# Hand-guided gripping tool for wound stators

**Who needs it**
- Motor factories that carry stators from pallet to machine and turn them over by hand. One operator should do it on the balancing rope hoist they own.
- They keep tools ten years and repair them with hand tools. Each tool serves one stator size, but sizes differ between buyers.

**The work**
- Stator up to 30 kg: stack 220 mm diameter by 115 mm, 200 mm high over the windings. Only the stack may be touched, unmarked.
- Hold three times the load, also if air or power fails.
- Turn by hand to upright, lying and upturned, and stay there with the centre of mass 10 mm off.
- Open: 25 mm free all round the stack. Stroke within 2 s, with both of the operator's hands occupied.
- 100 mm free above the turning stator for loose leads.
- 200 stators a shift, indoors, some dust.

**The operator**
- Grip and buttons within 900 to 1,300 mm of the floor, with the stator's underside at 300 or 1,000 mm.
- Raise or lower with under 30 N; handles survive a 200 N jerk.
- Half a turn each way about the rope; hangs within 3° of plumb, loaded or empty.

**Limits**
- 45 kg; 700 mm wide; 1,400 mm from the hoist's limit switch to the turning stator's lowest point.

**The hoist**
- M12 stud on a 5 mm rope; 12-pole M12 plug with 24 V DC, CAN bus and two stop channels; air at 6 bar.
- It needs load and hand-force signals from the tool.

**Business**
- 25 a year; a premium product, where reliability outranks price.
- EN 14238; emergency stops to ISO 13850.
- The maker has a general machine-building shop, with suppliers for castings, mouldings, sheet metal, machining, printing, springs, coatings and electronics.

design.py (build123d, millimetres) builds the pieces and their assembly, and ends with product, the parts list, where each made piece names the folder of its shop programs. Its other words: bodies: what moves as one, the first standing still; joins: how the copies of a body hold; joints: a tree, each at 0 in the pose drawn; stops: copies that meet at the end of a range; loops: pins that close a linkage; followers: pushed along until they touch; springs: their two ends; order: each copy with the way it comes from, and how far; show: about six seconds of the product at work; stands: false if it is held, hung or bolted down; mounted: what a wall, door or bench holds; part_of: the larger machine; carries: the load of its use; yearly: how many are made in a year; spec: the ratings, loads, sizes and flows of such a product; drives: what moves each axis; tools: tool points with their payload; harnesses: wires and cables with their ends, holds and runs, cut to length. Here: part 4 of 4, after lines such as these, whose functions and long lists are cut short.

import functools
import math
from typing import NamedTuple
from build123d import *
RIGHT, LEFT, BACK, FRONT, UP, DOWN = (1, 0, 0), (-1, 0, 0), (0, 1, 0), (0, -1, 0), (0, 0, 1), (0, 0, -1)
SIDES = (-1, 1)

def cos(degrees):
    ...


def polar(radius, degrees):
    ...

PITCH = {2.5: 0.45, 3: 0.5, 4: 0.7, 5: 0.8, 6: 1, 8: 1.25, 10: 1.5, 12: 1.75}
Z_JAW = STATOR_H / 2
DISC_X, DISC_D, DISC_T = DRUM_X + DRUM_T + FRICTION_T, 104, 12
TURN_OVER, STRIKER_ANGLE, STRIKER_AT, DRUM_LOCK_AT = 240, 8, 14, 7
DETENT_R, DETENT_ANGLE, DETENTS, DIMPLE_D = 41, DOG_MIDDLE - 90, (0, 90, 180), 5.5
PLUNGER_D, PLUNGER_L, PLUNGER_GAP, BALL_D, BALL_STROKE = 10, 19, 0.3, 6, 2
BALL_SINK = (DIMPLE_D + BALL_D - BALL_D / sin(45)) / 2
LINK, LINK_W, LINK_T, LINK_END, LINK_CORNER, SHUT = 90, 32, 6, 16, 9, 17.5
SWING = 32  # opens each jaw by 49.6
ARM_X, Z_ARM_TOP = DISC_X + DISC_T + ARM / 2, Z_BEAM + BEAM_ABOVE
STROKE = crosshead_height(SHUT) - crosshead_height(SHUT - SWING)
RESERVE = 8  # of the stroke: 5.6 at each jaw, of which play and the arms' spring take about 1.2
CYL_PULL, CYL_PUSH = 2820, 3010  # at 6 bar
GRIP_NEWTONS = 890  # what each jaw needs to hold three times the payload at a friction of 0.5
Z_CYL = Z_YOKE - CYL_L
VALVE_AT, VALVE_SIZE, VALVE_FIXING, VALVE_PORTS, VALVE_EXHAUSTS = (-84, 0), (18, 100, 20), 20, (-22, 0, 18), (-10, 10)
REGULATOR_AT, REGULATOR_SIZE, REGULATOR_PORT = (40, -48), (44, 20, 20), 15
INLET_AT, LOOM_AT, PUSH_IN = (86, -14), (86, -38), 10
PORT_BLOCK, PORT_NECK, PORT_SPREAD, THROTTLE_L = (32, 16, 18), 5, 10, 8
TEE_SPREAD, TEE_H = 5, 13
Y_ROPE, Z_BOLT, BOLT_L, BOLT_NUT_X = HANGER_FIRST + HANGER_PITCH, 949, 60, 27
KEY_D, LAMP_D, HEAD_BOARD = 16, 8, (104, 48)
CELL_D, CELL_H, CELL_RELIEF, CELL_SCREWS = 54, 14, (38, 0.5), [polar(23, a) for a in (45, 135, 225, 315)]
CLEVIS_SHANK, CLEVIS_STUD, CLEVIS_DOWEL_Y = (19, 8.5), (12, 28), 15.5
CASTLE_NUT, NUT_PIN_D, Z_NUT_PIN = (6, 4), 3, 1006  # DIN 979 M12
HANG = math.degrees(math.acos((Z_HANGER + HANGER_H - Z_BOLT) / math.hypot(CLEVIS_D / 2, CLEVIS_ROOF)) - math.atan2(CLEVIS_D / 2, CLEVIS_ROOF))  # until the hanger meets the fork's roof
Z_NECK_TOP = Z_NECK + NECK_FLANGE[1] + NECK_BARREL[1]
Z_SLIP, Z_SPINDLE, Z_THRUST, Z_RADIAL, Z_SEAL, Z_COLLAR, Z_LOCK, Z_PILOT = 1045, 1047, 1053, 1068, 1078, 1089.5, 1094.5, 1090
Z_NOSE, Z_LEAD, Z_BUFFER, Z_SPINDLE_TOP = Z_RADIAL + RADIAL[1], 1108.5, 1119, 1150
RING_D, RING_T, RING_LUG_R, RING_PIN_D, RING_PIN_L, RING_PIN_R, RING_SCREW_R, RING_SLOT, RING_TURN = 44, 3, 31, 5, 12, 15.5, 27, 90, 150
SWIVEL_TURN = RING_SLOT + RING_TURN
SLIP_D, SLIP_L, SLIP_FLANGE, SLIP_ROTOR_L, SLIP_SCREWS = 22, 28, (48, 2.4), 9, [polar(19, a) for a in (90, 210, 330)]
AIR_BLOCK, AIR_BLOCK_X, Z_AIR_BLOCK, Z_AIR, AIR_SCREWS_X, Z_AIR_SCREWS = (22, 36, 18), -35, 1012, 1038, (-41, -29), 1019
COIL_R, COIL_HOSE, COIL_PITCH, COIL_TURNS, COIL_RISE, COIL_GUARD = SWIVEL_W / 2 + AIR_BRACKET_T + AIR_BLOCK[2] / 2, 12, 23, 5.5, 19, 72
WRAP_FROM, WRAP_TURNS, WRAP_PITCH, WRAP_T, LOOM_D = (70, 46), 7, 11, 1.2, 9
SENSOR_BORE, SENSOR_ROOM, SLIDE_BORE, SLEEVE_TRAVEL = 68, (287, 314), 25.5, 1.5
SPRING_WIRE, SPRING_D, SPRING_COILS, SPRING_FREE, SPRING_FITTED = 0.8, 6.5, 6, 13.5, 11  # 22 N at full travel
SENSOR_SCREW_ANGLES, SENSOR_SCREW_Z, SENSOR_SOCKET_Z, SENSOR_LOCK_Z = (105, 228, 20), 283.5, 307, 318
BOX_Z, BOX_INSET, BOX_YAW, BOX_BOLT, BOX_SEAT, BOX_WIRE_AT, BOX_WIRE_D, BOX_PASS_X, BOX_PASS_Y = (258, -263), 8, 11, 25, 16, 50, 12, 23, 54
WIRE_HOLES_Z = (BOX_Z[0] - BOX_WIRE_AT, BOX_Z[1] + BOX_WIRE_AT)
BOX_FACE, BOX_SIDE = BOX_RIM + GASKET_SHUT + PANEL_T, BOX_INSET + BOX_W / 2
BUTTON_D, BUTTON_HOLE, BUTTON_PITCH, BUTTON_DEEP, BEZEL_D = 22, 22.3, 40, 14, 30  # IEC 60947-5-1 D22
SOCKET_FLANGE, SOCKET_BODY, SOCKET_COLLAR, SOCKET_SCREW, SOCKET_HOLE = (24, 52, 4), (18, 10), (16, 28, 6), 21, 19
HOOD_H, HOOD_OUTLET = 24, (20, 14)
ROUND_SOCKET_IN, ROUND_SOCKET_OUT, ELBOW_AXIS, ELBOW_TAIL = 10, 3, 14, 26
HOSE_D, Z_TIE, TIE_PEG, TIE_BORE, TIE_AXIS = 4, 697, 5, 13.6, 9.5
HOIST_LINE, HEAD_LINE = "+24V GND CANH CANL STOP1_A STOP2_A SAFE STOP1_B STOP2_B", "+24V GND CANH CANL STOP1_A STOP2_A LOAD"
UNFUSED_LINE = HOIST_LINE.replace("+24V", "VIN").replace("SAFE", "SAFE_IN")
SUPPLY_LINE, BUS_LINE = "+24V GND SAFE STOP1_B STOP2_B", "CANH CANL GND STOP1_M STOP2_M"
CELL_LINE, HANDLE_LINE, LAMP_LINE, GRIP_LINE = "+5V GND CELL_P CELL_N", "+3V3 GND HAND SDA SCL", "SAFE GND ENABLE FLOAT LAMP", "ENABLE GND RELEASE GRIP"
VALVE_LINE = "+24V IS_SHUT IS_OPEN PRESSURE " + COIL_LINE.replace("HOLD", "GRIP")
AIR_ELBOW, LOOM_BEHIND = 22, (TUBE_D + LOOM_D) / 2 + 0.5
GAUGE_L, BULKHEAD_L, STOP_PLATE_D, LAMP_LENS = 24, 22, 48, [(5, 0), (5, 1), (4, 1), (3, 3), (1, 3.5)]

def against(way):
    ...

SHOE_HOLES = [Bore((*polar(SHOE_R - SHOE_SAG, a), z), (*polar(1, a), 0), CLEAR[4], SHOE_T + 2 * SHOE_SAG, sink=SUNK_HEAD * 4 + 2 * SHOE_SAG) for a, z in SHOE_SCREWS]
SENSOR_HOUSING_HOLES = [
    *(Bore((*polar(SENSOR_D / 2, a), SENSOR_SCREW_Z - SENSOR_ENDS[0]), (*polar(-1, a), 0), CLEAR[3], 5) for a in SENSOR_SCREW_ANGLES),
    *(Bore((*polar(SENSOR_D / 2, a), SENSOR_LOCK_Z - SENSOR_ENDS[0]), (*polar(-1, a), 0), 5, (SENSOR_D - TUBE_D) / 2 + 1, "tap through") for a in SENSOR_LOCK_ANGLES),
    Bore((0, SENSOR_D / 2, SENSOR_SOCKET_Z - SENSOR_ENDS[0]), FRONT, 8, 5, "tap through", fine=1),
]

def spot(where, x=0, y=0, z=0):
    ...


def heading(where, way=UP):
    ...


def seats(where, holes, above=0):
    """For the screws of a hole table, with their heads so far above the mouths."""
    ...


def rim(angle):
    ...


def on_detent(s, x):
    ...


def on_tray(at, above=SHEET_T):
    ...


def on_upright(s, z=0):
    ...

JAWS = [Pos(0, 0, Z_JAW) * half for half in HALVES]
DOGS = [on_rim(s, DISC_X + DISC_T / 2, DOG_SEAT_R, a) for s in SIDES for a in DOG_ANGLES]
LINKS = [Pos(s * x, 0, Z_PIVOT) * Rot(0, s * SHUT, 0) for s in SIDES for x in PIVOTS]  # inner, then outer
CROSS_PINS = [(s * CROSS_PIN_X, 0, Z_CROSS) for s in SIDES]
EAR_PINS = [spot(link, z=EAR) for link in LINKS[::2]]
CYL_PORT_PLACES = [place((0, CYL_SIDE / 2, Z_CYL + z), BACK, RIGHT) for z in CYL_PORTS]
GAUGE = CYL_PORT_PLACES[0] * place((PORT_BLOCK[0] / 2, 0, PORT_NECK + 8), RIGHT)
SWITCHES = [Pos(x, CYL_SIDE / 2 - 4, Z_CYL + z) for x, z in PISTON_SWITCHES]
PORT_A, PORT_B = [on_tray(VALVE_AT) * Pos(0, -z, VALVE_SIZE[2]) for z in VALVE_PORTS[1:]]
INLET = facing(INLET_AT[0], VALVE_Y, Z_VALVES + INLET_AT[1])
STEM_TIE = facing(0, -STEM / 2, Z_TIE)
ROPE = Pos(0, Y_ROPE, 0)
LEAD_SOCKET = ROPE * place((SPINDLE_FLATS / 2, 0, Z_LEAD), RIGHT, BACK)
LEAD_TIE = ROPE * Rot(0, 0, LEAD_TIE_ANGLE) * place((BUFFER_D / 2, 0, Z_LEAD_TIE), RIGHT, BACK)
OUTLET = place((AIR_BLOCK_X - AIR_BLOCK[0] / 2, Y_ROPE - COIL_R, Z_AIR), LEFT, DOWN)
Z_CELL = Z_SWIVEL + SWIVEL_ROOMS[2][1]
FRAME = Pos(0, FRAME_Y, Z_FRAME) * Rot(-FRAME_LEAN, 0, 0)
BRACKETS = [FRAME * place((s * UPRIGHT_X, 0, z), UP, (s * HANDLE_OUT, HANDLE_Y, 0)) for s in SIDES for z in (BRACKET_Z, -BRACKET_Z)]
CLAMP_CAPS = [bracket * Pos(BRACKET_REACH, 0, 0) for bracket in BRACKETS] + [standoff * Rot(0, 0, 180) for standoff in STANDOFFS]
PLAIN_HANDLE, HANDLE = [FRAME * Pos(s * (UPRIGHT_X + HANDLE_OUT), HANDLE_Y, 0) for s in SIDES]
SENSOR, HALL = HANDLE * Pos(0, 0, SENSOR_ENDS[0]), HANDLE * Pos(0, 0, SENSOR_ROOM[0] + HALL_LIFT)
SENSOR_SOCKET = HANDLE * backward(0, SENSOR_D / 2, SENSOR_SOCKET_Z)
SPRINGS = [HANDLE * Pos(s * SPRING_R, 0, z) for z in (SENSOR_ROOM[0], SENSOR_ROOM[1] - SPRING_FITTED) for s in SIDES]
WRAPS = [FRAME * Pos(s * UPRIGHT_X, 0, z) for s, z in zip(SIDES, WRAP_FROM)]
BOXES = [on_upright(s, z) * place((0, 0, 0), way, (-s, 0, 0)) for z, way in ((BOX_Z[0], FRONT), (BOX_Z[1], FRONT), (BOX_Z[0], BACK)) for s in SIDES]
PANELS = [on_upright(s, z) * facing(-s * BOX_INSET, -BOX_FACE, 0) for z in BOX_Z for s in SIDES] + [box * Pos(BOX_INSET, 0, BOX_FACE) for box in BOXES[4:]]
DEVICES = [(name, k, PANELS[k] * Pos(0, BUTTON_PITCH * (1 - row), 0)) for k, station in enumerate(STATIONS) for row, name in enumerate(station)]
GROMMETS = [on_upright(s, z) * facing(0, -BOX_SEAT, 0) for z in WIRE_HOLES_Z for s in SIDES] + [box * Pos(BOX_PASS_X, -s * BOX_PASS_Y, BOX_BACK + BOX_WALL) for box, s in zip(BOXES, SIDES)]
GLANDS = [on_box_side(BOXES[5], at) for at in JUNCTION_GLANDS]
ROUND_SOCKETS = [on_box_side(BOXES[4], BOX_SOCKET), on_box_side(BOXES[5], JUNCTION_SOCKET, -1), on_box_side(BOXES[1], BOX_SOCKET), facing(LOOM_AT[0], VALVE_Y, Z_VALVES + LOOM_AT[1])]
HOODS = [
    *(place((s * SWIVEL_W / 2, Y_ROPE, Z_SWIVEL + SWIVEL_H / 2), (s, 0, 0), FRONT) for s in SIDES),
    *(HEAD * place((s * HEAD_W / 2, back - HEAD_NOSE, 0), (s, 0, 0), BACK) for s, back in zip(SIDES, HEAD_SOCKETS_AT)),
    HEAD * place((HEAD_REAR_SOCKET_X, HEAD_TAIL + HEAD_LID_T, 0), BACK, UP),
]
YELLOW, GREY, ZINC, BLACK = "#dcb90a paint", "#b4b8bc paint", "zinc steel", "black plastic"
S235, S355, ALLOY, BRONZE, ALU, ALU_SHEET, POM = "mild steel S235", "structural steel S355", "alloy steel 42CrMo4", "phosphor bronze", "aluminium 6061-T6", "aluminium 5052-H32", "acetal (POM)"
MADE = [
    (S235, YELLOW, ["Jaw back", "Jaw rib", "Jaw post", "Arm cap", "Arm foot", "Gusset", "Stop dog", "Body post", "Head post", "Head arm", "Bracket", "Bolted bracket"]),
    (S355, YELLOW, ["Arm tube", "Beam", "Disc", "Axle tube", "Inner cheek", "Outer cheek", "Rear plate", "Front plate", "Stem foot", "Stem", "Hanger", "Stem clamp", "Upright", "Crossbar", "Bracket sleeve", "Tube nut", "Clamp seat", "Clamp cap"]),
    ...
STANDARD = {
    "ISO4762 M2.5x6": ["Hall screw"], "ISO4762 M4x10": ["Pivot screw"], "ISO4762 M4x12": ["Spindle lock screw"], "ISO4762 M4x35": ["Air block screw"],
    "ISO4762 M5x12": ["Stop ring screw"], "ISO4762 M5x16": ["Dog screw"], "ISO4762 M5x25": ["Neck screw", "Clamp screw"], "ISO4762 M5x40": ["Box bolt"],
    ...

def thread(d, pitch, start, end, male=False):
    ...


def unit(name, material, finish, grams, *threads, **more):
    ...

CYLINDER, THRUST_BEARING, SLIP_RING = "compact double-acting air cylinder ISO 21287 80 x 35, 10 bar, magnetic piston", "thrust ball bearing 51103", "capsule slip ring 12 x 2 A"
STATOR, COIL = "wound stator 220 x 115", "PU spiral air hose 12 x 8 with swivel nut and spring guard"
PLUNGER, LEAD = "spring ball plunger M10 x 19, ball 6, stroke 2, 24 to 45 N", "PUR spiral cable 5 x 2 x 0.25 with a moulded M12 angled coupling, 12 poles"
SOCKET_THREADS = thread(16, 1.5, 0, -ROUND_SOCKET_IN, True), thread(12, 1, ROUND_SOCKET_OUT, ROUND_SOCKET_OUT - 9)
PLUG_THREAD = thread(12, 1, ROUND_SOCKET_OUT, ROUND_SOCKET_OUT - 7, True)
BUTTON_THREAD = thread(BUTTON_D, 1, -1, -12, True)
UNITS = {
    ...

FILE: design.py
    "Coil fitting": unit(COIL, "steel", "steel", 70, thread(12, 1.5, (AIR_BLOCK_X + AIR_BLOCK[0] / 2, -COIL_R, 0), (AIR_BLOCK_X + AIR_BLOCK[0] / 2 - 8, -COIL_R, 0), True)),
    "Coiled lead": unit(LEAD, "TPU", BLACK, 90),
    "Lead plug": unit(LEAD, "plastic", BLACK, 16, PLUG_THREAD),
    "Lead socket": unit("M12 panel connector, 12 pins, 1.5 A, solder cups", "brass", BLACK, 12, *SOCKET_THREADS),
    "Rope terminal": unit("swaged stud terminal M12 on the hoist's 5 mm rope", "steel", "steel", 65, thread(12, 1.75, -20, 20, True)),
    "Cross bolt sleeve": unit("distance sleeve 10.2 x 13 x 9", "steel", ZINC, 4),
    "Frame pin": unit("half-length grooved pin ISO 8741 5 x 60", "steel", "steel", 9),
    "Clevis dowel": unit("half-length grooved pin ISO 8741 5 x 12", "steel", "steel", 2),
    "Stop ring pin": unit("half-length grooved pin ISO 8741 5 x 12", "steel", "steel", 2),
    "Load cell": unit("low-profile shear-web load cell 2 kN, compensated for side moments to 30 N m, 350 ohm, 2 mV/V, with leads", "stainless steel", "steel", 160, *(thread(4, PITCH[4], (x, y, 0), (x, y, 11)) for x, y in CELL_SCREWS)),
    "Clevis nut": unit("thin castle nut DIN 979 M12", "steel", ZINC, 11, thread(CLEVIS_STUD[0], PITCH[CLEVIS_STUD[0]], 0, sum(CASTLE_NUT))),
    "Clevis nut pin": unit("spring pin ISO 8752 3 x 18", "spring steel", "blackened steel", 1),
    "Rotor sleeve": unit("silicone sleeve 7.5 x 10 x 6", "silicone", "black rubber", 0.3),
    "Thrust shaft washer": unit(THRUST_BEARING, "steel", "steel", 9),
    "Thrust housing washer": unit(THRUST_BEARING, "steel", "steel", 15),
    "Shaft seal": unit("radial shaft seal 20 x 32 x 7", "rubber NBR", "black rubber", 5),
    "Slip ring stator": unit(SLIP_RING, "plastic", BLACK, 20),
    "Slip ring rotor": unit(SLIP_RING, "plastic", BLACK, 4),
    "Black button": unit("22 mm push button, 1 NO, 24 V 1 A, board pins", "plastic", "#26242c plastic", 16, BUTTON_THREAD),
    "Red button": unit("22 mm push button, red, 1 NO, 24 V 1 A, board pins", "plastic", "#b42a1e plastic", 16, BUTTON_THREAD),
    "Blue lamp": unit("22 mm LED pilot lamp, blue, 10 mA, board pins", "plastic", "#6ec8ff plastic", 14, BUTTON_THREAD),
    "Stop button": unit("22 mm latching emergency stop, 2 NC, 24 V 1 A, board pins", "plastic", "#d03a28 plastic", 30, BUTTON_THREAD),
    "Head stop button": unit("22 mm latching emergency stop with bezel, 2 NC, 24 V 1 A, board pins", "plastic", "#d03a28 plastic", 30, BUTTON_THREAD),
    "Board post": unit("tapped weld stud ISO 13918 IT M3, 5 x 14", ALU_SHEET, "aluminium", 0.6, thread(3, 0.5, 0, -8)),
    "Stop plate": unit("emergency stop backing disc", "plastic", "#d8d010 plastic", 2),
    "Button nut": unit("ring nut M22x1", "plastic", BLACK, 2, thread(BUTTON_D, 1, 0, 5)),
    "Mode key": unit("16 mm sealed push button, 1 NO, 24 V, board pins", "plastic", "#6e6e78 plastic", 6, thread(KEY_D, 1, -1, -10, True)),
    "Mode key nut": unit("panel nut M16x1", "brass", "chrome", 3, thread(KEY_D, 1, 0, 3)),
    "Green lamp": unit("8 mm LED indicator, green, 5 mA, board pins", "plastic", "#9cf03c plastic", 1),
    "Amber lamp": unit("8 mm LED indicator, amber, 5 mA, board pins", "plastic", "#ffd820 plastic", 1),
    "Panel socket": unit("rectangular keyed panel socket, 7 poles, 5 A, with leads", "plastic", BLACK, 16),
    "Hood plug": unit("rectangular keyed hood plug, 7 poles, 5 A, side outlet, with locking clip", "plastic", BLACK, 35),
    "Loom socket": unit("M12 panel socket, 5 poles, 4 A, with leads", "brass", BLACK, 12, *SOCKET_THREADS),
    "Loom plug": unit("M12 angled plug, 5 poles, 4 A, to 0.75 mm2, for 6 to 8 mm cable, with coupling screw", "plastic", BLACK, 16, PLUG_THREAD),
    "Round socket": unit("M12 panel socket, 8 poles, 2 A, with leads", "brass", BLACK, 12, *SOCKET_THREADS),
    "Elbow plug": unit("M12 angled plug, 8 poles, 2 A, with coupling screw", "plastic", BLACK, 16, PLUG_THREAD),
    "Sensor socket": unit("M8 panel socket, 5 poles, with leads", "brass", "chrome", 5, thread(8, 1, 0, -5, True)),
    "Saddle washer": unit("saddle washer M5 for 25 mm tube", "PA6", BLACK, 1),
    "Grommet": unit("rubber grommet, bore 9, for a 12 mm hole in an 8 mm wall", "rubber EPDM", "black rubber", 1),
    "Lead tie": unit("screw-mount cable tie M4", "PA6", BLACK, 2),
    "Stem tie": unit("push-mount cable tie for a 5 mm hole", "PA6", BLACK, 1),
    "Post cap": unit("ribbed tube plug 25", "LDPE", BLACK, 3),
    "Bracket plug": unit("ribbed square tube plug 20", "LDPE", BLACK, 3),
    "Spiral wrap": unit("PE spiral wrap 10 wide", "LDPE", BLACK, 9, flexible=True),
}
PIECES = {name: {"folder": name.lower().replace(" ", "_"), "material": material, "finish": finish} for material, finish, names in MADE for name in names}
PIECES |= {name: {"bought": size} for size, names in STANDARD.items() for name in names} | UNITS
for name in ("Cross bolt", "Clamp screw", "Striker screw", "Dog screw", "Body screw", "Foot bolt", "Trim screw", "Cylinder screw", "Stem clamp bolt", "Bracket bolt"):
    PIECES[name]["finish"] = ZINC


def some(name, first, last=None):
    """Copies first to last; or the first so many."""
    return [f"{name}-{k}" for k in (range(first, last + 1) if last else range(1, first + 1))]


def share(name, k, count):
    """The copies of the k-th set of so many."""
    return some(name, (k - 1) * count + 1, k * count)


def each(k, *names):
    return [f"{name}-{k}" for name in names]


def joined(how, first, *others):
    return [[first, other, how] for other in others]


HANDS = [(1, -1, "left"), (2, 1, "right")]
DEVICE_COPIES = [f"{name}-{sum(d[0] == name for d in DEVICES[: k + 1])}" for k, (name, _, _) in enumerate(DEVICES)]
STATION_BOARDS = ["Lamp board-1", "Stop board-1", "Lamp board-2", "Stop board-2"]
SHELLS = ["Upper shell-1", "Socket shell-1", "Left lower shell-1", "Right lower shell-1", "Rear shell-1", "Junction shell-1"]
BRACKET_COPIES = [*some("Bracket", 3), "Bolted bracket-1"]
HEAD_DEVICES = each(1, "Head stop button", "Mode key", "Green lamp", "Amber lamp")
SPRING_COPIES = [*some("Lower spring", 2), *some("Spring", 2)]
SOCKET_COPIES, PLUG_COPIES = [*some("Loom socket", 2), *some("Round socket", 2)], [*some("Loom plug", 2), *some("Elbow plug", 2)]
STATOR_COPIES = ["Stator stack-1", "Stator winding-1", *some("Stator lacing", 2)]
TOOL_COUNTS = {
    1: ["Rear plate", "Front plate", "Cylinder barrel", "Opening stop", "Opening stop nut", "Yoke", "Cover", "Valve tray", "Valve lid", "Valve", "Throttle", "Regulator", "Check valve", "Port tee", "Port throttle", "Pressure switch", "Air inlet",
        "Valve board", "Stem foot", "Stem", "Hanger", "Stem tie", "Head post", "Head arm", "Post cap", "Head housing", "Head crown", "Head base", "Crown set screw", "Head panel", "Head window", "Head lid", "Mode key nut", "Head board",
        "Crossbar", "Tube nut", "Bracket bolt", "Bracket sleeve", "Sensor housing", "Sensor base", "Sensor socket", "Hall board", "Junction board"],
    2: ["Piston switch", "Slot cover", "Cover screw", "Silencer", "Foot washer", "Foot bolt", "Foot nut", "Trim screw", "Trim nut", "Stem clamp", "Stem clamp bolt", "Stem clamp nut", "Upright", "Frame standoff", "Frame pin", "Handle", "Spiral wrap",
        "Spring guide", "Sensor set screw", "Hall washer", "Hall screw", "Blank lid", "Stop plate", "Gland"],
    3: ["Body post", "Sensor screw", "Gland nut"],
    4: ["Pivot pin", "Pivot screw", "Cylinder screw", "Slot cover screw", "Clinch nut", "Valve lid screw", "Valve screw", "Board standoff", "Valve board screw", "Standoff screw", "Bracket plug", "Clamp seat", "Button lid",
        "Junction screw", "Socket nut", "Saddle washer"],
    6: ["Body screw", "Spacer", "Spacer screw", "Clamp cap", "Gasket", "Grommet"],
    7: ["Crown screw"], 8: ["Yoke screw", "Head screw", "Box bolt", "Box nut"], 12: ["Clamp screw"], 13: ["Button nut"], 20: ["Board post", "Board screw"], 24: ["Lid screw"],
}
BODIES = {
    "rope": [
        *each(1, "Spindle", "Spindle head", "Spindle lock screw", "Stop ring pin", "Thrust shaft washer", "Radial inner ring", "Slip ring rotor", "Rotor sleeve"),
        *each(1, "Rope buffer", "Buffer set screw", "Rope terminal", "Rope nut", "Lead socket", "Lead plug", "Coiled lead", "Lead tie", "Lead tie screw"),
    ],
    "stop ring": ["Stop ring-1"],
    "swivel": [
        *each(1, "Swivel housing", "Swivel neck", "Swivel board", "Clevis", "Clevis dowel", "Load cell", "Cross bolt", "Cross bolt washer", "Cross bolt sleeve", "Cross bolt nut", "Thrust housing washer", "Radial outer ring", "Shaft seal"),
        *each(1, "Slip ring stator", "Air bracket", "Air block", "Air elbow", "Coil fitting", "Air coil", "Clevis nut", "Clevis nut pin", "Stop ring screw"),
        *some("Cell screw", 4), *some("Swivel board screw", 3), *some("Neck screw", 4), *some("Slip ring screw", 3),
        *some("Air block screw", 2), *some("Panel socket", 2), *some("Socket screw", 4), *some("Hood plug", 2),
    ],
    "tool": [
        *(copy for count, names in TOOL_COUNTS.items() for name in names for copy in some(name, count)),
        *DEVICE_COPIES, *STATION_BOARDS, *SHELLS, *BRACKET_COPIES, *HEAD_DEVICES, *SPRING_COPIES, *SOCKET_COPIES, *PLUG_COPIES, *some("Panel socket", 3, 5), *some("Socket screw", 5, 10), *some("Hood plug", 3, 5),
    ],
    "piston": [*each(1, "Cylinder rod", "Rod stud", "Crosshead", "Guide pin"), *some("Roller", 2), *some("Toggle pin", 3, 4)],
    "sleeve": [*each(1, "Sleeve", "Grip", "Grip flange", "Sleeve collar", "Magnet"), *some("Grip ring", 2), *some("Sleeve bush", 2)],
    "stator": STATOR_COPIES,
}
# Welds are MAG fillets, TIG on the 2 mm tubes; the board posts are stud welded. Screws in tapped metal get medium thread locker; the M5 clamp screws take 2.5 N m
# No pressed pin, hub or bush relies on its fit: a flange, a set screw, grooves or the body round it keep each in place
JOINS = [
    *joined("press", "Crosshead-1", "Guide pin-1", *some("Toggle pin", 3, 4)),
    *joined("clamp", "Cylinder barrel-1", *some("Piston switch", 2)),
    *joined("press", "Valve tray-1", *some("Clinch nut", 4), *some("Board standoff", 4)),
    *joined("weld", "Stem-1", "Stem foot-1", "Hanger-1"),
    *joined("weld", "Head arm-1", "Head post-1", "Stem clamp-1"),
    ["Post cap-1", "Head post-1", "press"],  # tube plugs hold by ribs 1 mm over the bore, which are drawn pressed flat
    ["Stem tie-1", "Stem-1", "snap"],
    ["Head window-1", "Head panel-1", "glue"],
    *joined("solder", "Head board-1", *HEAD_DEVICES),
    ["Air coil-1", "Coil fitting-1", "crimp"],  # the fitting's union nut squeezes the hose
    ["Clevis dowel-1", "Clevis-1", "press"],
    ["Clevis nut pin-1", "Clevis-1", "press"],
    ["Shaft seal-1", "Swivel neck-1", "press"],
    ["Radial inner ring-1", "Spindle-1", "press"],  # k6 here and H7 in the neck, drawn at the nominal sizes
    *joined("press", "Rotor sleeve-1", "Slip ring rotor-1", "Spindle-1"),  # drives the rotor, and takes up run-out and end float
    ["Stop ring pin-1", "Spindle head-1", "press"],
    *(join for k, lid in enumerate([*some("Button lid", 4), "Head panel-1"], 1) for join in joined("weld", lid, *share("Board post", k, 4))),
    *([f"Frame pin-{k}", f"Frame standoff-{k}", "press"] for k in (1, 2)),
    ["Bracket sleeve-1", "Bolted bracket-1", "weld"],
    *joined("weld", "Upright-1", "Crossbar-1", "Bracket-1", "Bracket-2"),
    *joined("weld", "Upright-2", "Crossbar-1", "Bracket-3", "Tube nut-1"),
    *(join for k, bracket in enumerate(BRACKET_COPIES, 1) for join in ([bracket, f"Clamp seat-{k}", "weld"], [f"Bracket plug-{k}", bracket, "press"])),
    *(join for k, tube in enumerate(("Handle-1", "Handle-2", "Crossbar-1"), 1) for join in joined("clamp", tube, *share("Clamp cap", k, 2))),
    *([f"Spiral wrap-{k}", f"Upright-{k}", "tie"] for k in (1, 2)),
    *joined("glue", "Sleeve-1", "Grip flange-1", "Sleeve collar-1", "Grip-1"),
    *joined("press", "Grip-1", *some("Grip ring", 2)),
    ["Sleeve bush-1", "Grip flange-1", "snap"],
    ["Sleeve bush-2", "Sleeve collar-1", "press"],
    ["Magnet-1", "Sleeve collar-1", "glue"],
    *joined("glue", "Sensor base-1", *some("Spring guide", 2)),
    *([copy, STATION_BOARDS[k], "solder"] for copy, (_, k, _) in zip(DEVICE_COPIES, DEVICES)),
    *([f"Hood plug-{k}", f"Panel socket-{k}", "clamp"] for k in range(1, len(HOODS) + 1)),  # by the hood's locking clip, drawn as one with it
]
JOINTS = [
    {"name": "swivel", "type": "hinge", "on": "rope", "moves": "swivel", "at": [0, Y_ROPE, Z_RADIAL], "axis": UP, "range": [-SWIVEL_TURN, SWIVEL_TURN]},
    {"name": "stop ring", "type": "hinge", "on": "rope", "moves": "stop ring", "at": [0, Y_ROPE, Z_NECK_TOP], "axis": UP, "range": [-RING_SLOT, RING_SLOT]},
    {"name": "hang", "type": "hinge", "on": "swivel", "moves": "tool", "at": [0, Y_ROPE, Z_BOLT], "axis": RIGHT, "range": [-HANG, HANG], "holds_by": "load"},  # it swings freely, and hangs plumb by its own weight
    {"name": "clamp", "type": "slide", "on": "tool", "moves": "piston", "at": [0, 0, Z_CYL], "axis": DOWN, "range": [-RESERVE, STROKE]},  # it reaches the end of the reserve only with empty jaws
    {"name": "handle", "type": "slide", "on": "tool", "moves": "sleeve", "at": spot(HANDLE), "axis": heading(HANDLE), "range": [-SLEEVE_TRAVEL, SLEEVE_TRAVEL]},
    # The stator has no joint to the jaws: the liners hold it by friction, and it turns with both jaws
    {"name": "stator", "type": "turn-slide", "on": "tool", "moves": "stator", "at": [0, 0, Z_JAW], "axis": BACK, "about": LEFT, "range": {"slide": [0, 260], "turn": [0, TURN_OVER]}, "loose": True, "after": {"clamp": STROKE}},
]
FOLLOWERS = [{"joint": "stop ring", "between": ["Stop ring-1", "Stop ring screw-1"], "pushed": True}]
STOPS = [
    *({"joint": "swivel", "at": s * SWIVEL_TURN, "between": ["Stop ring-1", "Stop ring pin-1"]} for s in SIDES),
    *({"joint": "stop ring", "at": s * RING_SLOT, "between": ["Stop ring-1", "Stop ring pin-1"]} for s in SIDES),
    *({"joint": "hang", "at": s * HANG, "between": ["Hanger-1", "Clevis-1"]} for s in SIDES),
    {"joint": "clamp", "at": -RESERVE, "between": ["Cylinder rod-1", "Cylinder barrel-1"]},
    {"joint": "clamp", "at": STROKE, "between": ["Guide pin-1", "Opening stop-1"]},
    {"joint": "handle", "at": SLEEVE_TRAVEL, "between": ["Sleeve collar-1", "Sensor housing-1"]},
    {"joint": "handle", "at": -SLEEVE_TRAVEL, "between": ["Sleeve collar-1", "Sensor base-1"]},
]
LOOPS = []
for k, s, hand in HANDS:
    toggle, inner, outer, arm, jaw, detent = (f"{hand} {body}" for body in ("toggle", "inner link", "outer link", "arm", "jaw", "detent"))
    BODIES[toggle], BODIES[detent] = [f"Toggle-{k}", *share("Toggle bush", k, 2)], [f"Detent ball-{k}"]
    for body, kind, n in ((inner, "Inner cheek", 2 * k - 1), (outer, "Outer cheek", 2 * k)):
        BODIES[body] = [*share(kind, k, 2), f"Link hub-{n}", *share("Link bush", n, 2), *share("Hub bush", n, 2)]
        JOINS += joined("press", f"Link hub-{n}", *share("Hub bush", n, 2))
        JOINS += [join for cheek, lining in zip(share(kind, k, 2), share("Link bush", n, 2)) for join in joined("press", cheek, f"Link hub-{n}", lining)]
        JOINTS.append({"name": body, "type": "hinge", "on": "tool", "moves": body, "at": spot(LINKS[n - 1]), "axis": [0, -s, 0]})
    BODIES[inner].append(f"Toggle pin-{k}")
    BODIES[arm] = [
        *each(k, "Arm tube", "Arm cap", "Arm foot", "Beam", "Gusset", "Disc", "Axle tube"), *share("Detent seat", k, len(DETENTS)),
        *(copy for name in ("Axle bush", "Stop dog", "Dog screw", "Beam pin", "Beam set screw") for copy in share(name, k, 2)),
    ]
    BODIES[jaw] = [
        *each(k, "Jaw back", "Jaw shim", "Shoe", "Liner", "Drum", "Friction ring", "Detent plunger", "Axle", "Drum set screw", "Striker screw", "Wave washer", "Axle cap", "Axle screw"),
        *share("Jaw rib", k, 3), *(copy for name in ("Jaw post", "Shoe screw", "Jaw screw") for copy in share(name, k, 4)),
    ]
    JOINS += [
        [f"Toggle pin-{k}", f"Inner cheek-{2 * k - 1}", "press"],
        *joined("weld", f"Arm tube-{k}", *each(k, "Arm cap", "Arm foot", "Beam", "Gusset", "Disc", "Axle tube")),
        [f"Gusset-{k}", f"Beam-{k}", "weld"],
        *joined("press", f"Toggle-{k}", *share("Toggle bush", k, 2)),
        *joined("press", f"Axle tube-{k}", *share("Axle bush", k, 2)),
        *joined("weld", f"Jaw back-{k}", *share("Jaw rib", k, 3)),
        *(join for n, post in enumerate(share("Jaw post", k, 4)) for join in joined("weld", post, *share("Jaw rib", k, 3)[n // 2 : n // 2 + 2])),
        *joined("glue", f"Disc-{k}", *share("Detent seat", k, len(DETENTS))),
        [f"Liner-{k}", f"Shoe-{k}", "glue"],
        [f"Axle-{k}", f"Drum-{k}", "press"],
    ]
    JOINTS += [
        {"name": toggle, "type": "hinge", "on": "piston", "moves": toggle, "at": CROSS_PINS[k - 1], "axis": [0, -s, 0]},
        {"name": arm, "type": "hinge", "on": inner, "moves": arm, "at": spot(LINKS[2 * k - 2], z=-LINK), "axis": [0, s, 0]},
        {"name": jaw, "type": "hinge", "on": arm, "moves": jaw, "at": [s * ARM_X, 0, Z_JAW], "axis": LEFT, "range": [0, TURN_OVER], "holds_by": each(k, "Friction ring", "Disc")},
        {"name": detent, "type": "slide", "on": jaw, "moves": detent, "at": spot(on_detent(s, DISC_X)), "axis": [-s, 0, 0], "range": [BALL_SINK + PLUNGER_GAP - BALL_STROKE, BALL_SINK + PLUNGER_GAP]},
    ]
    FOLLOWERS.append({"joint": detent, "between": [*each(k, "Detent ball", "Disc"), *share("Detent seat", k, len(DETENTS))], "toward": -1})
    STOPS += [{"joint": jaw, "at": at, "between": [f"Striker screw-{k}", dog]} for at, dog in zip((0, TURN_OVER), share("Stop dog", k, 2))]
    LOOPS += [{"between": [toggle, inner], "at": EAR_PINS[k - 1], "axis": BACK}, {"between": [outer, arm], "at": spot(LINKS[2 * k - 1], z=-LINK), "axis": BACK}]


# ======== Order of assembly
def put(what, way=None, travel=60, **more):
    step = {"put": [what] if isinstance(what, str) else list(what), **more}
    return step | {"from": list(way), "travel": travel} if way else step


def group(name, *steps):
    return {"group": name, "steps": list(steps)}


def screwed(names, places, travel=30):
    return [put(name, heading(where), travel) for name, where in zip(names, places)]


def socket_steps(k):
    return [put(f"Panel socket-{k}", heading(HOODS[k - 1]), 20), put(share("Socket screw", k, 2), heading(HOODS[k - 1]), 20)]


def arm_groups(k, s, hand):
    out, inward = (s, 0, 0), (-s, 0, 0)
    ribs, posts, dogs = share("Jaw rib", k, 3), share("Jaw post", k, 4), DOGS[2 * k - 2 : 2 * k]
    return [
        group(f"{hand} cage", put(f"Jaw back-{k}"), put(ribs[0], inward), put(posts[:2], UP), put(ribs[1], UP, 80), put(posts[2:], UP), put(ribs[2], UP)),
        group(f"{hand} shoe", put(f"Shoe-{k}"), put(f"Liner-{k}", inward)),
        group(
            f"{hand} jaw", put(f"Drum-{k}"), put(f"Axle-{k}", inward, 80), put(f"Drum set screw-{k}", FRONT), put(f"Striker screw-{k}", rim(STRIKER_ANGLE)),
            put(each(k, "Detent plunger", "Detent ball"), inward), put(f"Friction ring-{k}", out), put(f"Jaw shim-{k}", inward),
            put(f"@{hand} cage", inward), put(share("Jaw screw", k, 4), inward), put(f"@{hand} shoe", inward), *screwed(share("Shoe screw", k, 4), seats(JAWS[k - 1], SHOE_HOLES)),
        ),
        group(
            f"{hand} arm", put(f"Arm tube-{k}"), put(f"Beam-{k}", inward), put(f"Gusset-{k}", FRONT), put(f"Arm cap-{k}", UP), put(f"Arm foot-{k}", DOWN), put(f"Axle tube-{k}", out), put(f"Disc-{k}", inward),
            put(share("Detent seat", k, len(DETENTS)), inward), put(f"Axle bush-{2 * k - 1}", inward), put(f"Axle bush-{2 * k}", out),
            *screwed(share("Stop dog", k, 2), dogs), *screwed(share("Dog screw", k, 2), dogs),
            put(f"@{hand} jaw", inward, 80), put(f"Wave washer-{k}", out), put(f"Axle cap-{k}", out), put(f"Axle screw-{k}", out),
        ),
    ]


def link_groups(n):
    rear, front = share("Inner cheek" if n % 2 else "Outer cheek", (n + 1) // 2, 2)
    return [
        group(f"front cheek {n}", put(front), put(f"Link bush-{2 * n}", BACK)),
        group(f"link {n}", put(rear), put([f"Link hub-{n}", f"Link bush-{2 * n - 1}"], FRONT), put(f"@front cheek {n}", FRONT), put(f"Hub bush-{2 * n - 1}", BACK), put(f"Hub bush-{2 * n}", FRONT)),
    ]


def station_group(k):
    out = heading(PANELS[k - 1])
    plate = [put(f"Stop plate-{k // 2}", out)] if k % 2 == 0 else []
    return group(
        f"station {k}", put(f"Button lid-{k}"), put(share("Board post", k, 4), against(out)), *plate, put(DEVICE_COPIES[3 * k - 3 : 3 * k], out), put(share("Button nut", k, 3), against(out)),
        put(STATION_BOARDS[k - 1], against(out)), put(share("Board screw", k, 4), against(out)),
    )


def clamp_steps(k):
    out = heading(CLAMP_CAPS[2 * k - 1], RIGHT)
    return [put(share("Clamp cap", k, 2), out), put(share("Clamp screw", k, 4), out)]


ALONG = heading(FRAME)
ORDER = [
    *(step for hand in HANDS for step in arm_groups(*hand)),
    *(step for n in range(1, 5) for step in link_groups(n)),
    *(group(f"toggle {k}", put(f"Toggle-{k}"), put(share("Toggle bush", k, 2), FRONT)) for k in (1, 2)),
    group(
        "crosshead", put("Crosshead-1"), put("Rod stud-1", UP), put("Guide pin-1", FRONT), put("@toggle 1", LEFT), put("Toggle pin-3", BACK), put("@toggle 2", RIGHT), put("Toggle pin-4", BACK),
        put("@link 1", LEFT), put("Toggle pin-1", BACK), put("@link 3", RIGHT), put("Toggle pin-2", BACK),
    ),
    group("drive", put(each(1, "Cylinder barrel", "Cylinder rod")), put(some("Piston switch", 2), BACK), put("@crosshead", DOWN), put("Yoke-1", UP), put(some("Cylinder screw", 4), UP)),
    group("front plate", put("Front plate-1"), put(some("Frame standoff", 2), FRONT), put(some("Frame pin", 2), FRONT), put(some("Standoff screw", 4), BACK)),
    group(
        "valve tray", put("Valve tray-1"), put(some("Board standoff", 4), FRONT), put(some("Clinch nut", 2), RIGHT, 20), put(some("Clinch nut", 3, 4), LEFT, 20), put(each(1, "Valve", "Regulator"), BACK), put(some("Valve screw", 4), FRONT),
        put(some("Silencer", 2), RIGHT, 20), put("Throttle-1", BACK), put("Port tee-1", BACK), put(["Air inlet-1", SOCKET_COPIES[3]], FRONT), put(["Gland nut-3", "Socket nut-4"], BACK),
    ),
    group("stem", put("Stem foot-1"), put("Stem-1", UP), put("Hanger-1", UP), put("Stem tie-1", FRONT)),
    group("head post", put("Head post-1"), put("Head arm-1", BACK), put("Stem clamp-1", BACK), put("Post cap-1", UP)),
    group(
        "head panel", put("Head panel-1"), put(share("Board post", 5, 4), BACK), put("Head window-1", FRONT), put(HEAD_DEVICES, FRONT), put(["Button nut-13", "Mode key nut-1"], BACK),
        put("Head board-1", BACK), put(share("Board screw", 5, 4), BACK),
    ),
    group(
        "head", put("Head housing-1"), put("Head crown-1", UP), put(some("Crown screw", 4), UP), put("Head base-1", DOWN), put(some("Crown screw", 5, 7), DOWN), put("Head lid-1", BACK), put(some("Head screw", 5, 8), BACK),
        *socket_steps(3), *socket_steps(4), *socket_steps(5), put("@head post", UP, 120), put("Crown set screw-1", BACK),
    ),
    group("spindle", put("Spindle-1"), put(each(1, "Thrust shaft washer", "Thrust housing washer"), UP), put("Rotor sleeve-1", DOWN)),
    group("spindle head", put("Spindle head-1"), put("Stop ring pin-1", DOWN)),
    group(
        "neck", put("Swivel neck-1"), put("@spindle", DOWN, 80), put(each(1, "Radial inner ring", "Radial outer ring"), UP), put("Shaft seal-1", UP), put("Stop ring-1", UP), put("@spindle head", UP),
        put("Spindle lock screw-1", LEFT), put("Stop ring screw-1", UP), put(each(1, "Slip ring stator", "Slip ring rotor"), DOWN), put(some("Slip ring screw", 3), DOWN), put("Lead socket-1", RIGHT),
    ),
    group("clevis", put("Clevis-1"), put("Clevis dowel-1", UP)),
    group(
        "swivel", put("Swivel housing-1"), put("Load cell-1", UP), put(some("Cell screw", 4), DOWN), put("@clevis", DOWN), put("Clevis nut-1", UP), put("Clevis nut pin-1", RIGHT, 70),
        put("Swivel board-1", UP), put(some("Swivel board screw", 3), UP),
        *socket_steps(1), *socket_steps(2), put("Air bracket-1", FRONT), put("Air block-1", FRONT), put(some("Air block screw", 2), FRONT), put("Air elbow-1", LEFT),
    ),
    group("bolted bracket", put("Bolted bracket-1"), put("Bracket sleeve-1", ALONG), put("Clamp seat-4", heading(BRACKETS[3], RIGHT))),
    group(
        "frame", put("Crossbar-1"), put("Upright-1", LEFT), put("Upright-2", RIGHT), put("Tube nut-1", against(ALONG)), put(["Bracket-1", "Bracket-3"], ALONG), put("Bracket-2", against(ALONG)),
        *(put(f"Clamp seat-{k}", heading(BRACKETS[k - 1], RIGHT)) for k in (1, 2, 3)), put("@bolted bracket", against(ALONG)), put("Bracket bolt-1", against(ALONG)),
        *(put(f"Bracket plug-{k}", heading(BRACKETS[k - 1], LEFT)) for k in (1, 2, 3, 4)),
        *screwed(SHELLS, BOXES), *screwed(some("Grommet", 6), GROMMETS, 70), *(put(share("Saddle washer", k, 2), heading(BOXES[k + 1], DOWN)) for k in (1, 2)),
        *(step for k in (1, 2, 3, 4) for step in (put(share("Box bolt", k, 2), heading(BOXES[k - 1]), 90), put(share("Box nut", k, 2), heading(BOXES[k - 1], DOWN)))),
        *screwed(some("Socket nut", 3) + some("Gland nut", 2), [BOXES[k] for k in (4, 5, 1, 5, 5)], 50), *screwed(some("Gland", 2), GLANDS), *screwed(SOCKET_COPIES[:3], ROUND_SOCKETS),
        put("Junction board-1", heading(BOXES[5])), put(some("Junction screw", 4), heading(BOXES[5])),
    ),
    group("sleeve", put("Sleeve-1"), put("Grip-1", against(ALONG), 600), put(some("Grip ring", 2), against(ALONG), 500), put("Grip flange-1", against(ALONG)), put("Sleeve bush-1", against(ALONG))),
    group("sensor housing", put("Sensor housing-1"), put("Sensor socket-1", heading(SENSOR_SOCKET))),
    group("collar", put("Sleeve collar-1"), put("Magnet-1", against(ALONG)), put("Sleeve bush-2", ALONG)),
    group(
        "sensing handle", put("Sensor base-1"), put(some("Spring guide", 2), ALONG), put(some("Hall washer", 2), ALONG), put("Hall board-1", ALONG), put(some("Hall screw", 2), ALONG), put(SPRING_COPIES[:2], ALONG), put("@collar", ALONG),
        put("@sleeve", against(ALONG)), put(SPRING_COPIES[2:], ALONG), put("@sensor housing", ALONG), *screwed(some("Sensor screw", 3), seats(SENSOR, SENSOR_HOUSING_HOLES)),
        put("Handle-2", ALONG, 720), *screwed(some("Sensor set screw", 2), seats(SENSOR, SENSOR_HOUSING_HOLES[3:])),
    ),
    *(station_group(k) for k in (1, 2, 3, 4)),

    put("Rear plate-1"), put(some("Pivot pin", 4), BACK), put(some("Pivot screw", 4), BACK), put(some("Body post", 3), FRONT), put(some("Body screw", 3), BACK), put("Opening stop nut-1", DOWN), put("Opening stop-1", DOWN),
    put("@link 2", FRONT), put("@link 4", FRONT), put("@drive", FRONT, 90), put(some("Yoke screw", 4), BACK),
    put("@left arm", DOWN), put("@right arm", DOWN), put(some("Beam pin", 4), BACK), put(some("Beam set screw", 4), DOWN, 30),
    put("@front plate", FRONT), put(some("Body screw", 4, 6) + some("Yoke screw", 5, 8), FRONT),
    *(put(what, way) for k, way in ((1, BACK), (2, FRONT)) for what in (f"Roller-{k}", f"Slot cover-{k}", share("Slot cover screw", k, 2))),
    put(some("Spacer", 3, 6), BACK), put("@valve tray", BACK), put(some("Spacer screw", 3, 6), BACK, 90), put("Valve board-1", BACK), put(some("Valve board screw", 4), BACK),
    put(each(1, "Check valve", "Port throttle"), BACK, 80), put("Pressure switch-1", RIGHT, 12),
    put("@stem", UP), put(some("Foot washer", 2), FRONT), put(some("Foot bolt", 2), FRONT), put(some("Foot nut", 2), BACK),
    *(put(f"{name}-{k}", (s, 0, 0)) for k, s, _ in HANDS for name in ("Trim screw", "Trim nut")),
    put("@head", FRONT), put("Stem clamp-2", BACK), put(some("Stem clamp bolt", 2), FRONT), put(some("Stem clamp nut", 2), BACK),
    put("@frame", FRONT, 200), *clamp_steps(3),
    put("Handle-1", heading(BRACKETS[0], RIGHT)), *clamp_steps(1), put("@sensing handle", heading(BRACKETS[2], RIGHT), 100), *clamp_steps(2),
    put("@swivel", UP), put("Cross bolt washer-1", LEFT), put("Cross bolt-1", LEFT, 80), put("Cross bolt sleeve-1", RIGHT), put("Cross bolt nut-1", RIGHT),
    # Rope, lead and air coil go on up to the hoist, so the buffer is threaded on first and slid down afterwards
    put("@neck", UP), put(some("Neck screw", 4), UP), put(each(1, "Coiled lead", "Lead plug"), path=[[10, 0, 0], [0, 0, 80]]), put("Rope nut-1", UP), put("Rope terminal-1", UP), put("Rope buffer-1", UP, 170), put("Buffer set screw-1", BACK),
    put("Lead tie-1", in_place="tied"), put("Lead tie screw-1", heading(LEAD_TIE)), put(each(1, "Air coil", "Coil fitting"), path=[[10, 0, 0], [0, 0, 250]]),
    *screwed(some("Hood plug", 4), HOODS), put("Hood plug-5", path=[[0, 8, 0], [0, 0, 45], [90, 0, 0]]), *screwed(PLUG_COPIES, ROUND_SOCKETS, 10), put(some("Spiral wrap", 2), in_place="wound"),
    *screwed(some("Gasket", 6), PANELS), *screwed([f"@station {k}" for k in (1, 2, 3, 4)] + some("Blank lid", 2), PANELS), *screwed([share("Lid screw", k, 4) for k in range(1, 7)], PANELS),
    put("@head panel", FRONT), put(some("Head screw", 4), FRONT),
    put("Valve lid-1", BACK), put(some("Valve lid screw", 2), LEFT, 20), put(some("Valve lid screw", 3, 4), RIGHT, 20),
    put(some("Spacer", 2), FRONT), put("Cover-1", FRONT), put(some("Cover screw", 2) + some("Spacer screw", 2), FRONT),
    put(STATOR_COPIES, DOWN, 180),
]


# ======== Wiring and air
# +24V: from the hoist, down the coiled lead and through the slip ring; 0.2 A, fused at 0.5 A on the swivel board
# +5V: swivel board, 20 mA, for the load cell and its amplifier. +3V3: a converter each on the head and junction boards, 120 and 60 mA
# Stops: two channels, each from the hoist's safety relay through STOP_A, head stop, STOP_M, upper stop, lower stop and STOP_B back to it.
#   They feed nothing, so the relay's test pulses find a short to the supply or between them
# SAFE: 24 V from that relay's output; 65 mA, fused at 0.2 A on the swivel board. A stop cuts it, brakes the hoist and centres the valve, unless a grip is finished
# Solenoids, 42 mA each: SAFE, enable contact, grip or release contact, coil, low-side switch on the junction board. That switch only
#   permits (release with the load set down) and is read back at each press; no one fault moves the jaws, and the valve loom has no GND core
# HOLD: the shutting coil's feed, through a diode each from the grip contact and from the pressure switch on +24V, which closes only on stalled jaws.
#   A finished grip thus stays on the air supply; the low-side switch ends it for a release
# Grip lamps: SAFE and a low-side switch on the junction board, by the left loom
# Buttons, piston switches and pressure switch: inputs of the junction board. Hall sensor, hand ranger and load cell: inputs of the head board
# The controllers' firmware is no part of this design
# Air, 6 bar: coil, blue tube, regulator, valve; port A through a throttle and the check valve to the rod side, port B through a tee and a throttle to the cap side.
#   The check valve's pilot leaves at the tee, ahead of that throttle, and so has the full pressure all through the opening stroke.
#   The throttles meter the air in, so the jaws travel on half a bar and stop when a button is let go; the check valve keeps a finished grip if air or power fails
COLOURS, AMPS = ("red", "black", "white", "green", "yellow", "grey", "brown", "blue", "violet"), 0.2


def plug(board, ref, **more):
    return {"board": board, "ref": ref, **more}


def end(copy, by, where, at, out, row=BACK, **more):
    return {"on": copy, "by": by, "at": spot(where, *at), "out": heading(where, out), "row": heading(where, row), **more}


def leads(copy, where, at, out=DOWN, row=BACK):
    return end(copy, "lead", where, at, out, row, pitch=1)


def socket_leads(k):
    return leads(f"Panel socket-{k}", HOODS[k - 1], (0, 0, -SOCKET_BODY[1]))


def round_leads(k, row=BACK):
    return leads(SOCKET_COPIES[k - 1], ROUND_SOCKETS[k - 1], (0, 0, -ROUND_SOCKET_IN), row=row)


def hood_end(k):
    return end(f"Panel socket-{k}", "heavy-duty 7", HOODS[k - 1], (HOOD_OUTLET[0], 0, HOOD_OUTLET[1]), RIGHT, drawn=f"Hood plug-{k}", amps=5, keyed="coding pins")


def elbow_end(k, poles):
    return end(SOCKET_COPIES[k - 1], f"M12 {poles}", ROUND_SOCKETS[k - 1], (ELBOW_TAIL, 0, ELBOW_AXIS), RIGHT, drawn=PLUG_COPIES[k - 1])


def hold(where, at, along=UP, **by):
    return {"at": spot(where, *at), "along": heading(where, along), **by}


def led(where, *points):
    return [spot(where, *p) for p in points]


def wires(line, a, b, size="AWG26", pins=range(1, 10)):
    return [[net, f"{a}.{k + 1}", f"{b}.{pins[k]}", f"{size} {COLOURS[k]}", AMPS] for k, net in enumerate(line.split())]


def cable(kind, d, a, b, line):
    return {"kind": kind, "d": d, "from": a, "to": b, "cores": [[net, str(k), str(k), COLOURS[k - 1], AMPS] for k, net in enumerate(line.split(), 1)]}


def air_tube(a, b):
    return {"kind": "blue PU hose 4x2.5", "d": HOSE_D, "from": a, "to": b}


def pigtail(name, after, a, b, line, length, points=(), cover=None, **how):
    run = ["a", length, *points, "b"]
    return {"name": name, "after": after, "ends": {"a": a, "b": b}, "runs": [{"via": run, "cover": cover} if cover else run], "wires": wires(line, "a", "b", **how)}


def hose(name, a, b, length, *points):
    return {"name": name, "after": "Pressure switch-1", "ends": {"a": a, "b": b}, "runs": [["a", length, *points, "b"]], "cables": [air_tube("a", "b")]}


def tee_port(s):
    return end("Port tee-1", "fitting", PORT_B, (0, s * TEE_SPREAD, TEE_H + PUSH_IN), UP)


def regulator_port(s):
    return end("Regulator-1", "fitting", on_tray(REGULATOR_AT), (s * REGULATOR_PORT, 0, REGULATOR_SIZE[2] + PUSH_IN), UP)


def cylinder_port(k, s):
    return end(("Check valve-1", "Port throttle-1")[k], "fitting", CYL_PORT_PLACES[k], (s * PORT_SPREAD, 0, PORT_NECK + PORT_BLOCK[2] + PUSH_IN), UP)


def passage(box, s):
    return led(box, (BOX_PASS_X, s * BOX_PASS_Y, 10), (BOX_PASS_X, s * BOX_PASS_Y, -10))


def down_upright(s):
    (top, bottom), bend = WIRE_HOLES_Z, [(-27, 10), (-12, 0), (2, -14)]
    return led(on_upright(s), *((0, y, top + z) for y, z in bend), *((0, y, bottom - z) for y, z in reversed(bend)))


WORLD, THREADED, PARALLEL = Pos(), {"fitted_in_place": True}, {"keyed": "either socket serves"}
SOLDER_CUPS = {str(k + 1): spot(LEAD_SOCKET, *polar(3.2, 40 * k), -ROUND_SOCKET_IN) for k in range(9)}
HARNESSES = [
    # Inside the housings and the uprights
    pigtail(
        "Rotor leads", "Slip ring screw-1", leads("Slip ring rotor-1", ROPE, (0, 0, Z_SLIP + SLIP_ROTOR_L), UP), end("Lead socket-1", "solder", LEAD_SOCKET, (0, 0, -ROUND_SOCKET_IN), DOWN, pins=SOLDER_CUPS),
        HOIST_LINE, 85, led(ROPE, (0, 0, Z_LEAD - 8)), size="AWG28",
    ),
    pigtail("Slip ring leads", "@swivel", leads("Slip ring stator-1", ROPE, (0, SLIP_D / 2, Z_SLIP - SLIP_L + 3), BACK, RIGHT), plug("Swivel board-1", "J1"), UNFUSED_LINE, 75, size="AWG28"),
    pigtail("Load cell leads", "Swivel board-1", leads("Load cell-1", ROPE, (0, -20, Z_CELL + CELL_H - 2), UP, RIGHT), plug("Swivel board-1", "J4"), CELL_LINE, 40, size="AWG28"),
    pigtail("Swivel supply socket", "Panel socket-1", socket_leads(1), plug("Swivel board-1", "J3"), SUPPLY_LINE, 50),
    pigtail("Swivel head socket", "Panel socket-2", socket_leads(2), plug("Swivel board-1", "J2"), HEAD_LINE, 50),
    pigtail("Head bus socket", "@head", socket_leads(3), plug("Head board-1", "J2"), BUS_LINE, 85),
    pigtail("Head handle socket", "@head", socket_leads(4), plug("Head board-1", "J3"), HANDLE_LINE, 70),
    pigtail("Head rear socket", "@head", socket_leads(5), plug("Head board-1", "J1"), HEAD_LINE, 135),
    pigtail("Sensor leads", "Spring-2", leads("Sensor socket-1", SENSOR_SOCKET, (0, 0, -5), row=RIGHT), plug("Hall board-1", "J1", **THREADED), HANDLE_LINE, 95, led(HANDLE, (*polar(30, 55), SENSOR_SOCKET_Z), (*polar(31, 10), 293)), size="AWG28"),
    pigtail("Left socket", "@frame", round_leads(1), plug("Lamp board-1", "J1", **PARALLEL, **THREADED), LAMP_LINE, 150, passage(BOXES[4], -1)),
    pigtail("Left upright", "@frame", plug("Lamp board-1", "J2", **PARALLEL), plug("Lamp board-2", "J1", **THREADED), LAMP_LINE, 632, down_upright(-1), "braid"),
    pigtail("Junction socket", "@frame", round_leads(2), plug("Junction board-1", "J3"), LAMP_LINE, 65, led(BOXES[5], (18, -52, 24), (10, -50, 42))),

    pigtail("Valve line socket", "@frame", round_leads(3), plug("Junction board-1", "J5", keyed="marked sleeve", **THREADED), VALVE_LINE, 130, passage(BOXES[1], -1)),
    pigtail("Right station", "@frame", plug("Junction board-1", "J4", keyed="marked sleeve", **THREADED), plug("Stop board-1", "J1"), GRIP_LINE + " STOP1_M>STOP1_IN STOP2_M>STOP2_IN STOP1_B STOP2_B", 150, passage(BOXES[5], 1)),
    pigtail("Right upright", "@frame", plug("Stop board-1", "J2"), plug("Stop board-2", "J1", **THREADED), GRIP_LINE + " STOP1_OUT>STOP1_IN STOP2_OUT>STOP2_IN STOP1_B>STOP1_OUT STOP2_B>STOP2_OUT", 652, down_upright(1), "braid", pins=(1, 2, 3, 4, 5, 6, 9, 10)),
    pigtail("Valve box socket", "Valve board-1", round_leads(4, RIGHT), plug("Valve board-1", "J1"), VALVE_LINE, 85),
    {
        "name": "Solenoids", "after": "Pressure switch-1",
        "ends": {"board": plug("Valve board-1", "J2"), **{name: leads("Valve-1", on_tray(VALVE_AT), (VALVE_SIZE[0] / 2 - 1, s * (VALVE_SIZE[1] / 2 - 10), VALVE_SIZE[2] + 4), RIGHT) for name, s in (("shut", 1), ("open", -1))}},
        "holds": {"fork": hold(on_tray((-45, 54)), (0, 0, 22), RIGHT)},
        "runs": [["shut", 115, "fork"], ["open", 40, "fork"], ["fork", 110, spot(on_tray((10, 56), 24)), "board"]],
        "wires": wires("HOLD V_SHUT", "shut", "board") + wires("RELEASE V_OPEN", "open", "board", pins=(3, 4)),
    },
    {
        "name": "Switches", "after": "Pressure switch-1",
        "ends": {"board": plug("Valve board-1", "J3"), "gauge": leads("Pressure switch-1", GAUGE, (0, 0, GAUGE_L), UP), **{name: leads(f"Piston switch-{k}", SWITCHES[k - 1], (0, 5, 0), BACK, UP) for k, name in ((1, "open"), (2, "shut"))}},
        "holds": {"fork": hold(on_tray((32, 12)), (0, 0, 34), RIGHT)},
        "runs": [["open", 55, "fork"], ["shut", 55, "fork"], ["gauge", 70, "fork"], ["fork", 30, "board"]],
        "wires": wires("+24V IS_OPEN", "open", "board") + wires("+24V IS_SHUT", "shut", "board", pins=(3, 4)) + wires("+24V PRESSURE", "gauge", "board", pins=(5, 6)),
    },
    hose("Inlet tube", end("Air inlet-1", "fitting", INLET, (0, 0, -BULKHEAD_L), DOWN), regulator_port(1), 80),
    hose("Pressure tube", regulator_port(-1), end("Valve-1", "fitting", on_tray(VALVE_AT), (0, -VALVE_PORTS[0], VALVE_SIZE[2] + PUSH_IN), UP), 145),
    hose("Shutting tube", end("Throttle-1", "fitting", PORT_A, (0, 0, THROTTLE_L + PUSH_IN), UP), cylinder_port(0, -1), 110),
    hose("Opening tube", tee_port(-1), cylinder_port(1, -1), 110),
    hose("Pilot tube", tee_port(1), cylinder_port(0, 1), 150, spot(on_tray((-10, 0), 66))),  # led clear of the vent button
    # Outside
    {
        "name": "Head cable", "after": "Hood plug-5",
        "ends": {"swivel": hood_end(2), "head": hood_end(5)},
        "runs": [["swivel", 395, [40, -100, 1002], [-17, -118, 975], [-41, -112, 933], [-10, -88, 889], [24, -52, 850], "head"]],
        "cables": [cable("8x0.75 black cable, twisted pairs", 10, "swivel", "head", HEAD_LINE)],
    },
    {
        "name": "Handle cable", "after": "Cover-1",
        "ends": {"head": hood_end(4), "handle": end("Sensor socket-1", "M8 5", SENSOR_SOCKET, (0, 0, 10), UP)},
        "holds": {"box": hold(BOXES[5], (BOX_SIDE + 3, 54, 34), (0.12, 0.25, 1), by="glue", on="Junction shell-1")},  # a self-adhesive tie mount
        "runs": [{"via": ["head", 153, [82, -88, 735], [100, -74, 708], [128, -64, 712], "box", 216, [160, 36, 756], [232, 44, 742], "handle"], "cover": "spiral"}],
        "cables": [cable("5x0.14 black screened cable", 5.3, "head", "handle", HANDLE_LINE)],
    },
    {
        "name": "Left loom", "after": "Spiral wrap-2",
        "ends": {"left": elbow_end(1, 5), "right": elbow_end(2, 5)},
        "holds": {f"{hand} wrap": hold(WRAPS[k - 1], (0, LOOM_BEHIND, WRAP_TURNS * WRAP_PITCH / 2), by=f"Spiral wrap-{k}") for k, _, hand in HANDS},
        "runs": [{"via": ["left", 160, "left wrap", 470, [-120, -88, 478], [60, -92, 485], [105, -88, 482], [145, -82, 474], "right wrap", 125, "right"], "cover": "spiral"}],
        "cables": [cable("5x0.5 black cable", 7.4, "left", "right", LAMP_LINE)],
    },
    {
        "name": "Trunk", "after": PLUG_COPIES[3],
        "ends": {
            "swivel": hood_end(1), "head": hood_end(3), "station": elbow_end(3, 8), "valves": elbow_end(4, 8),
            "air": end("Air elbow-1", "fitting", OUTLET, (6 + PUSH_IN, 0, AIR_ELBOW), RIGHT), "inlet": end("Air inlet-1", "fitting", INLET, (6 + PUSH_IN, 0, AIR_ELBOW), RIGHT),
            "bus": plug("Junction board-1", "J2", **THREADED), "supply": plug("Junction board-1", "J1", **THREADED),
            **{name: hold(where, (0, 0, -14), DOWN, on=f"Gland-{k}", by="strip") for k, name, where in zip((1, 2), ("bus strip", "supply strip"), GLANDS)},
        },
        "holds": {
            "top": hold(WORLD, (-93, -84, 950), (-0.25, 0, -1)), "side": hold(WORLD, (-58, -32, 710), (0.8, 0.1, -0.6)), "stem": hold(STEM_TIE, (0, 0, TIE_AXIS), RIGHT, by="Stem tie-1"),
            "drop": hold(WORLD, (156, -78, 608), (0.1, 0.7, -0.7)), "box": hold(WORLD, (156, -5, 558), (-0.3, 0.9, -0.3)),
            **{f"gland {k}": hold(where, (0, 0, 7), by=f"Gland-{k}") for k, where in enumerate(GLANDS, 1)},
        },
        "runs": [
            ["swivel", 82, "top"], ["air", 82, "top"], {"via": ["top", 269, [-105, -62, 848], [-99, -42, 770], "side"], "cover": "spiral"}, ["head", 90, "side"], {"via": ["side", 63, "stem"], "cover": "spiral"},
            ["stem", 143, "gland 1", 21, "bus strip", 50, "bus"], ["stem", 146, "gland 2", 21, "supply strip", 50, "supply"],
            ["stem", 238, [80, -45, 705], [135, -65, 670], "drop"], ["station", 95, "drop"], {"via": ["drop", 93, "box"], "cover": "spiral"}, ["box", 69, "valves"], ["box", 68, "inlet"],
        ],
        "cables": [
            cable("5x0.14 grey cable", 6, "swivel", "supply strip", SUPPLY_LINE), cable("5x0.14 grey screened cable", 6, "head", "bus strip", BUS_LINE),
            cable("8x0.25 black cable", 8, "station", "valves", VALVE_LINE), air_tube("air", "inlet"),
        ],
        "wires": wires(SUPPLY_LINE, "supply strip", "supply") + wires(BUS_LINE, "bus strip", "bus"),
    },
]

product = {
    "name": "Hand-guided stator gripper for a balancing rope hoist",
    "yearly": 25,
    "pieces": PIECES,
    "bodies": BODIES,
    "joins": JOINS,
    "joints": JOINTS,
    "stops": STOPS,
    "loops": LOOPS,
    "followers": FOLLOWERS,
    "springs": [{"copy": copy, "from": ["tool" if k < 2 else "sleeve", spot(where)], "to": ["sleeve" if k < 2 else "tool", spot(where, z=SPRING_FITTED)]} for k, (copy, where) in enumerate(zip(SPRING_COPIES, SPRINGS))],
    "drives": [{"joint": "clamp", "by": ["Cylinder barrel-1", "Cylinder rod-1"], "rated": CYL_PULL, "peak": CYL_PUSH, "speed": 25}],
    "tools": [{"on": "Shoe-1", "at": [0, 0, Z_JAW], "payload_kg": 30}],  # both jaws share it
    "harnesses": HARNESSES,
    "order": ORDER,
    "show": [
        {"move": {"clamp": STROKE}, "seconds": 0.8},
        {"move": {"stator.slide": 260}, "seconds": 0.7},
        {"move": {"stator.slide": 0}, "seconds": 0.7},
        {"move": {"clamp": 0}, "seconds": 0.8},
        {"move": {"handle": SLEEVE_TRAVEL, "swivel": -180}, "seconds": 1.5},
        {"move": {"handle": 0, "left jaw": 180, "right jaw": 180, "stator.turn": 180}, "seconds": 1.5},
        {"move": {"handle": -SLEEVE_TRAVEL, "swivel": 180}, "seconds": 2},
        {"move": {"handle": 0, "clamp": STROKE}, "seconds": 0.8},
    ],
    "carries": [{"on": ["Shoe-1", "Shoe-2"], "newtons": 300}],  # by way of their liners
    "spec": {
        "grams": 35000,
        "volts": 24,
        "watts": 5,
        "work": [{"drive": "clamp", "by": "fluid", "out": "left inner link", "travel": SWING, "newtons": 2 * GRIP_NEWTONS * LINK * cos(SHUT), "rated": CYL_PULL}],  # both jaws, where they grip
        "loads": [{"in": "Cylinder barrel-1", "bar": 6}],
        "flows": [{"of": "air", "bar": 6, "in": [-5, Y_ROPE - COIL_R, Z_AIR], "out": spot(OUTLET, PUSH_IN, 0, AIR_ELBOW), "bore": 2}],  # the air goes on to the cylinder through the harnesses' hoses
    },
    "stands": False,
    "mounted": ["Rope terminal-1"],
    "part_of": "balancing rope hoist",  # which gives the lift; its winch, brake and controller are left out
}
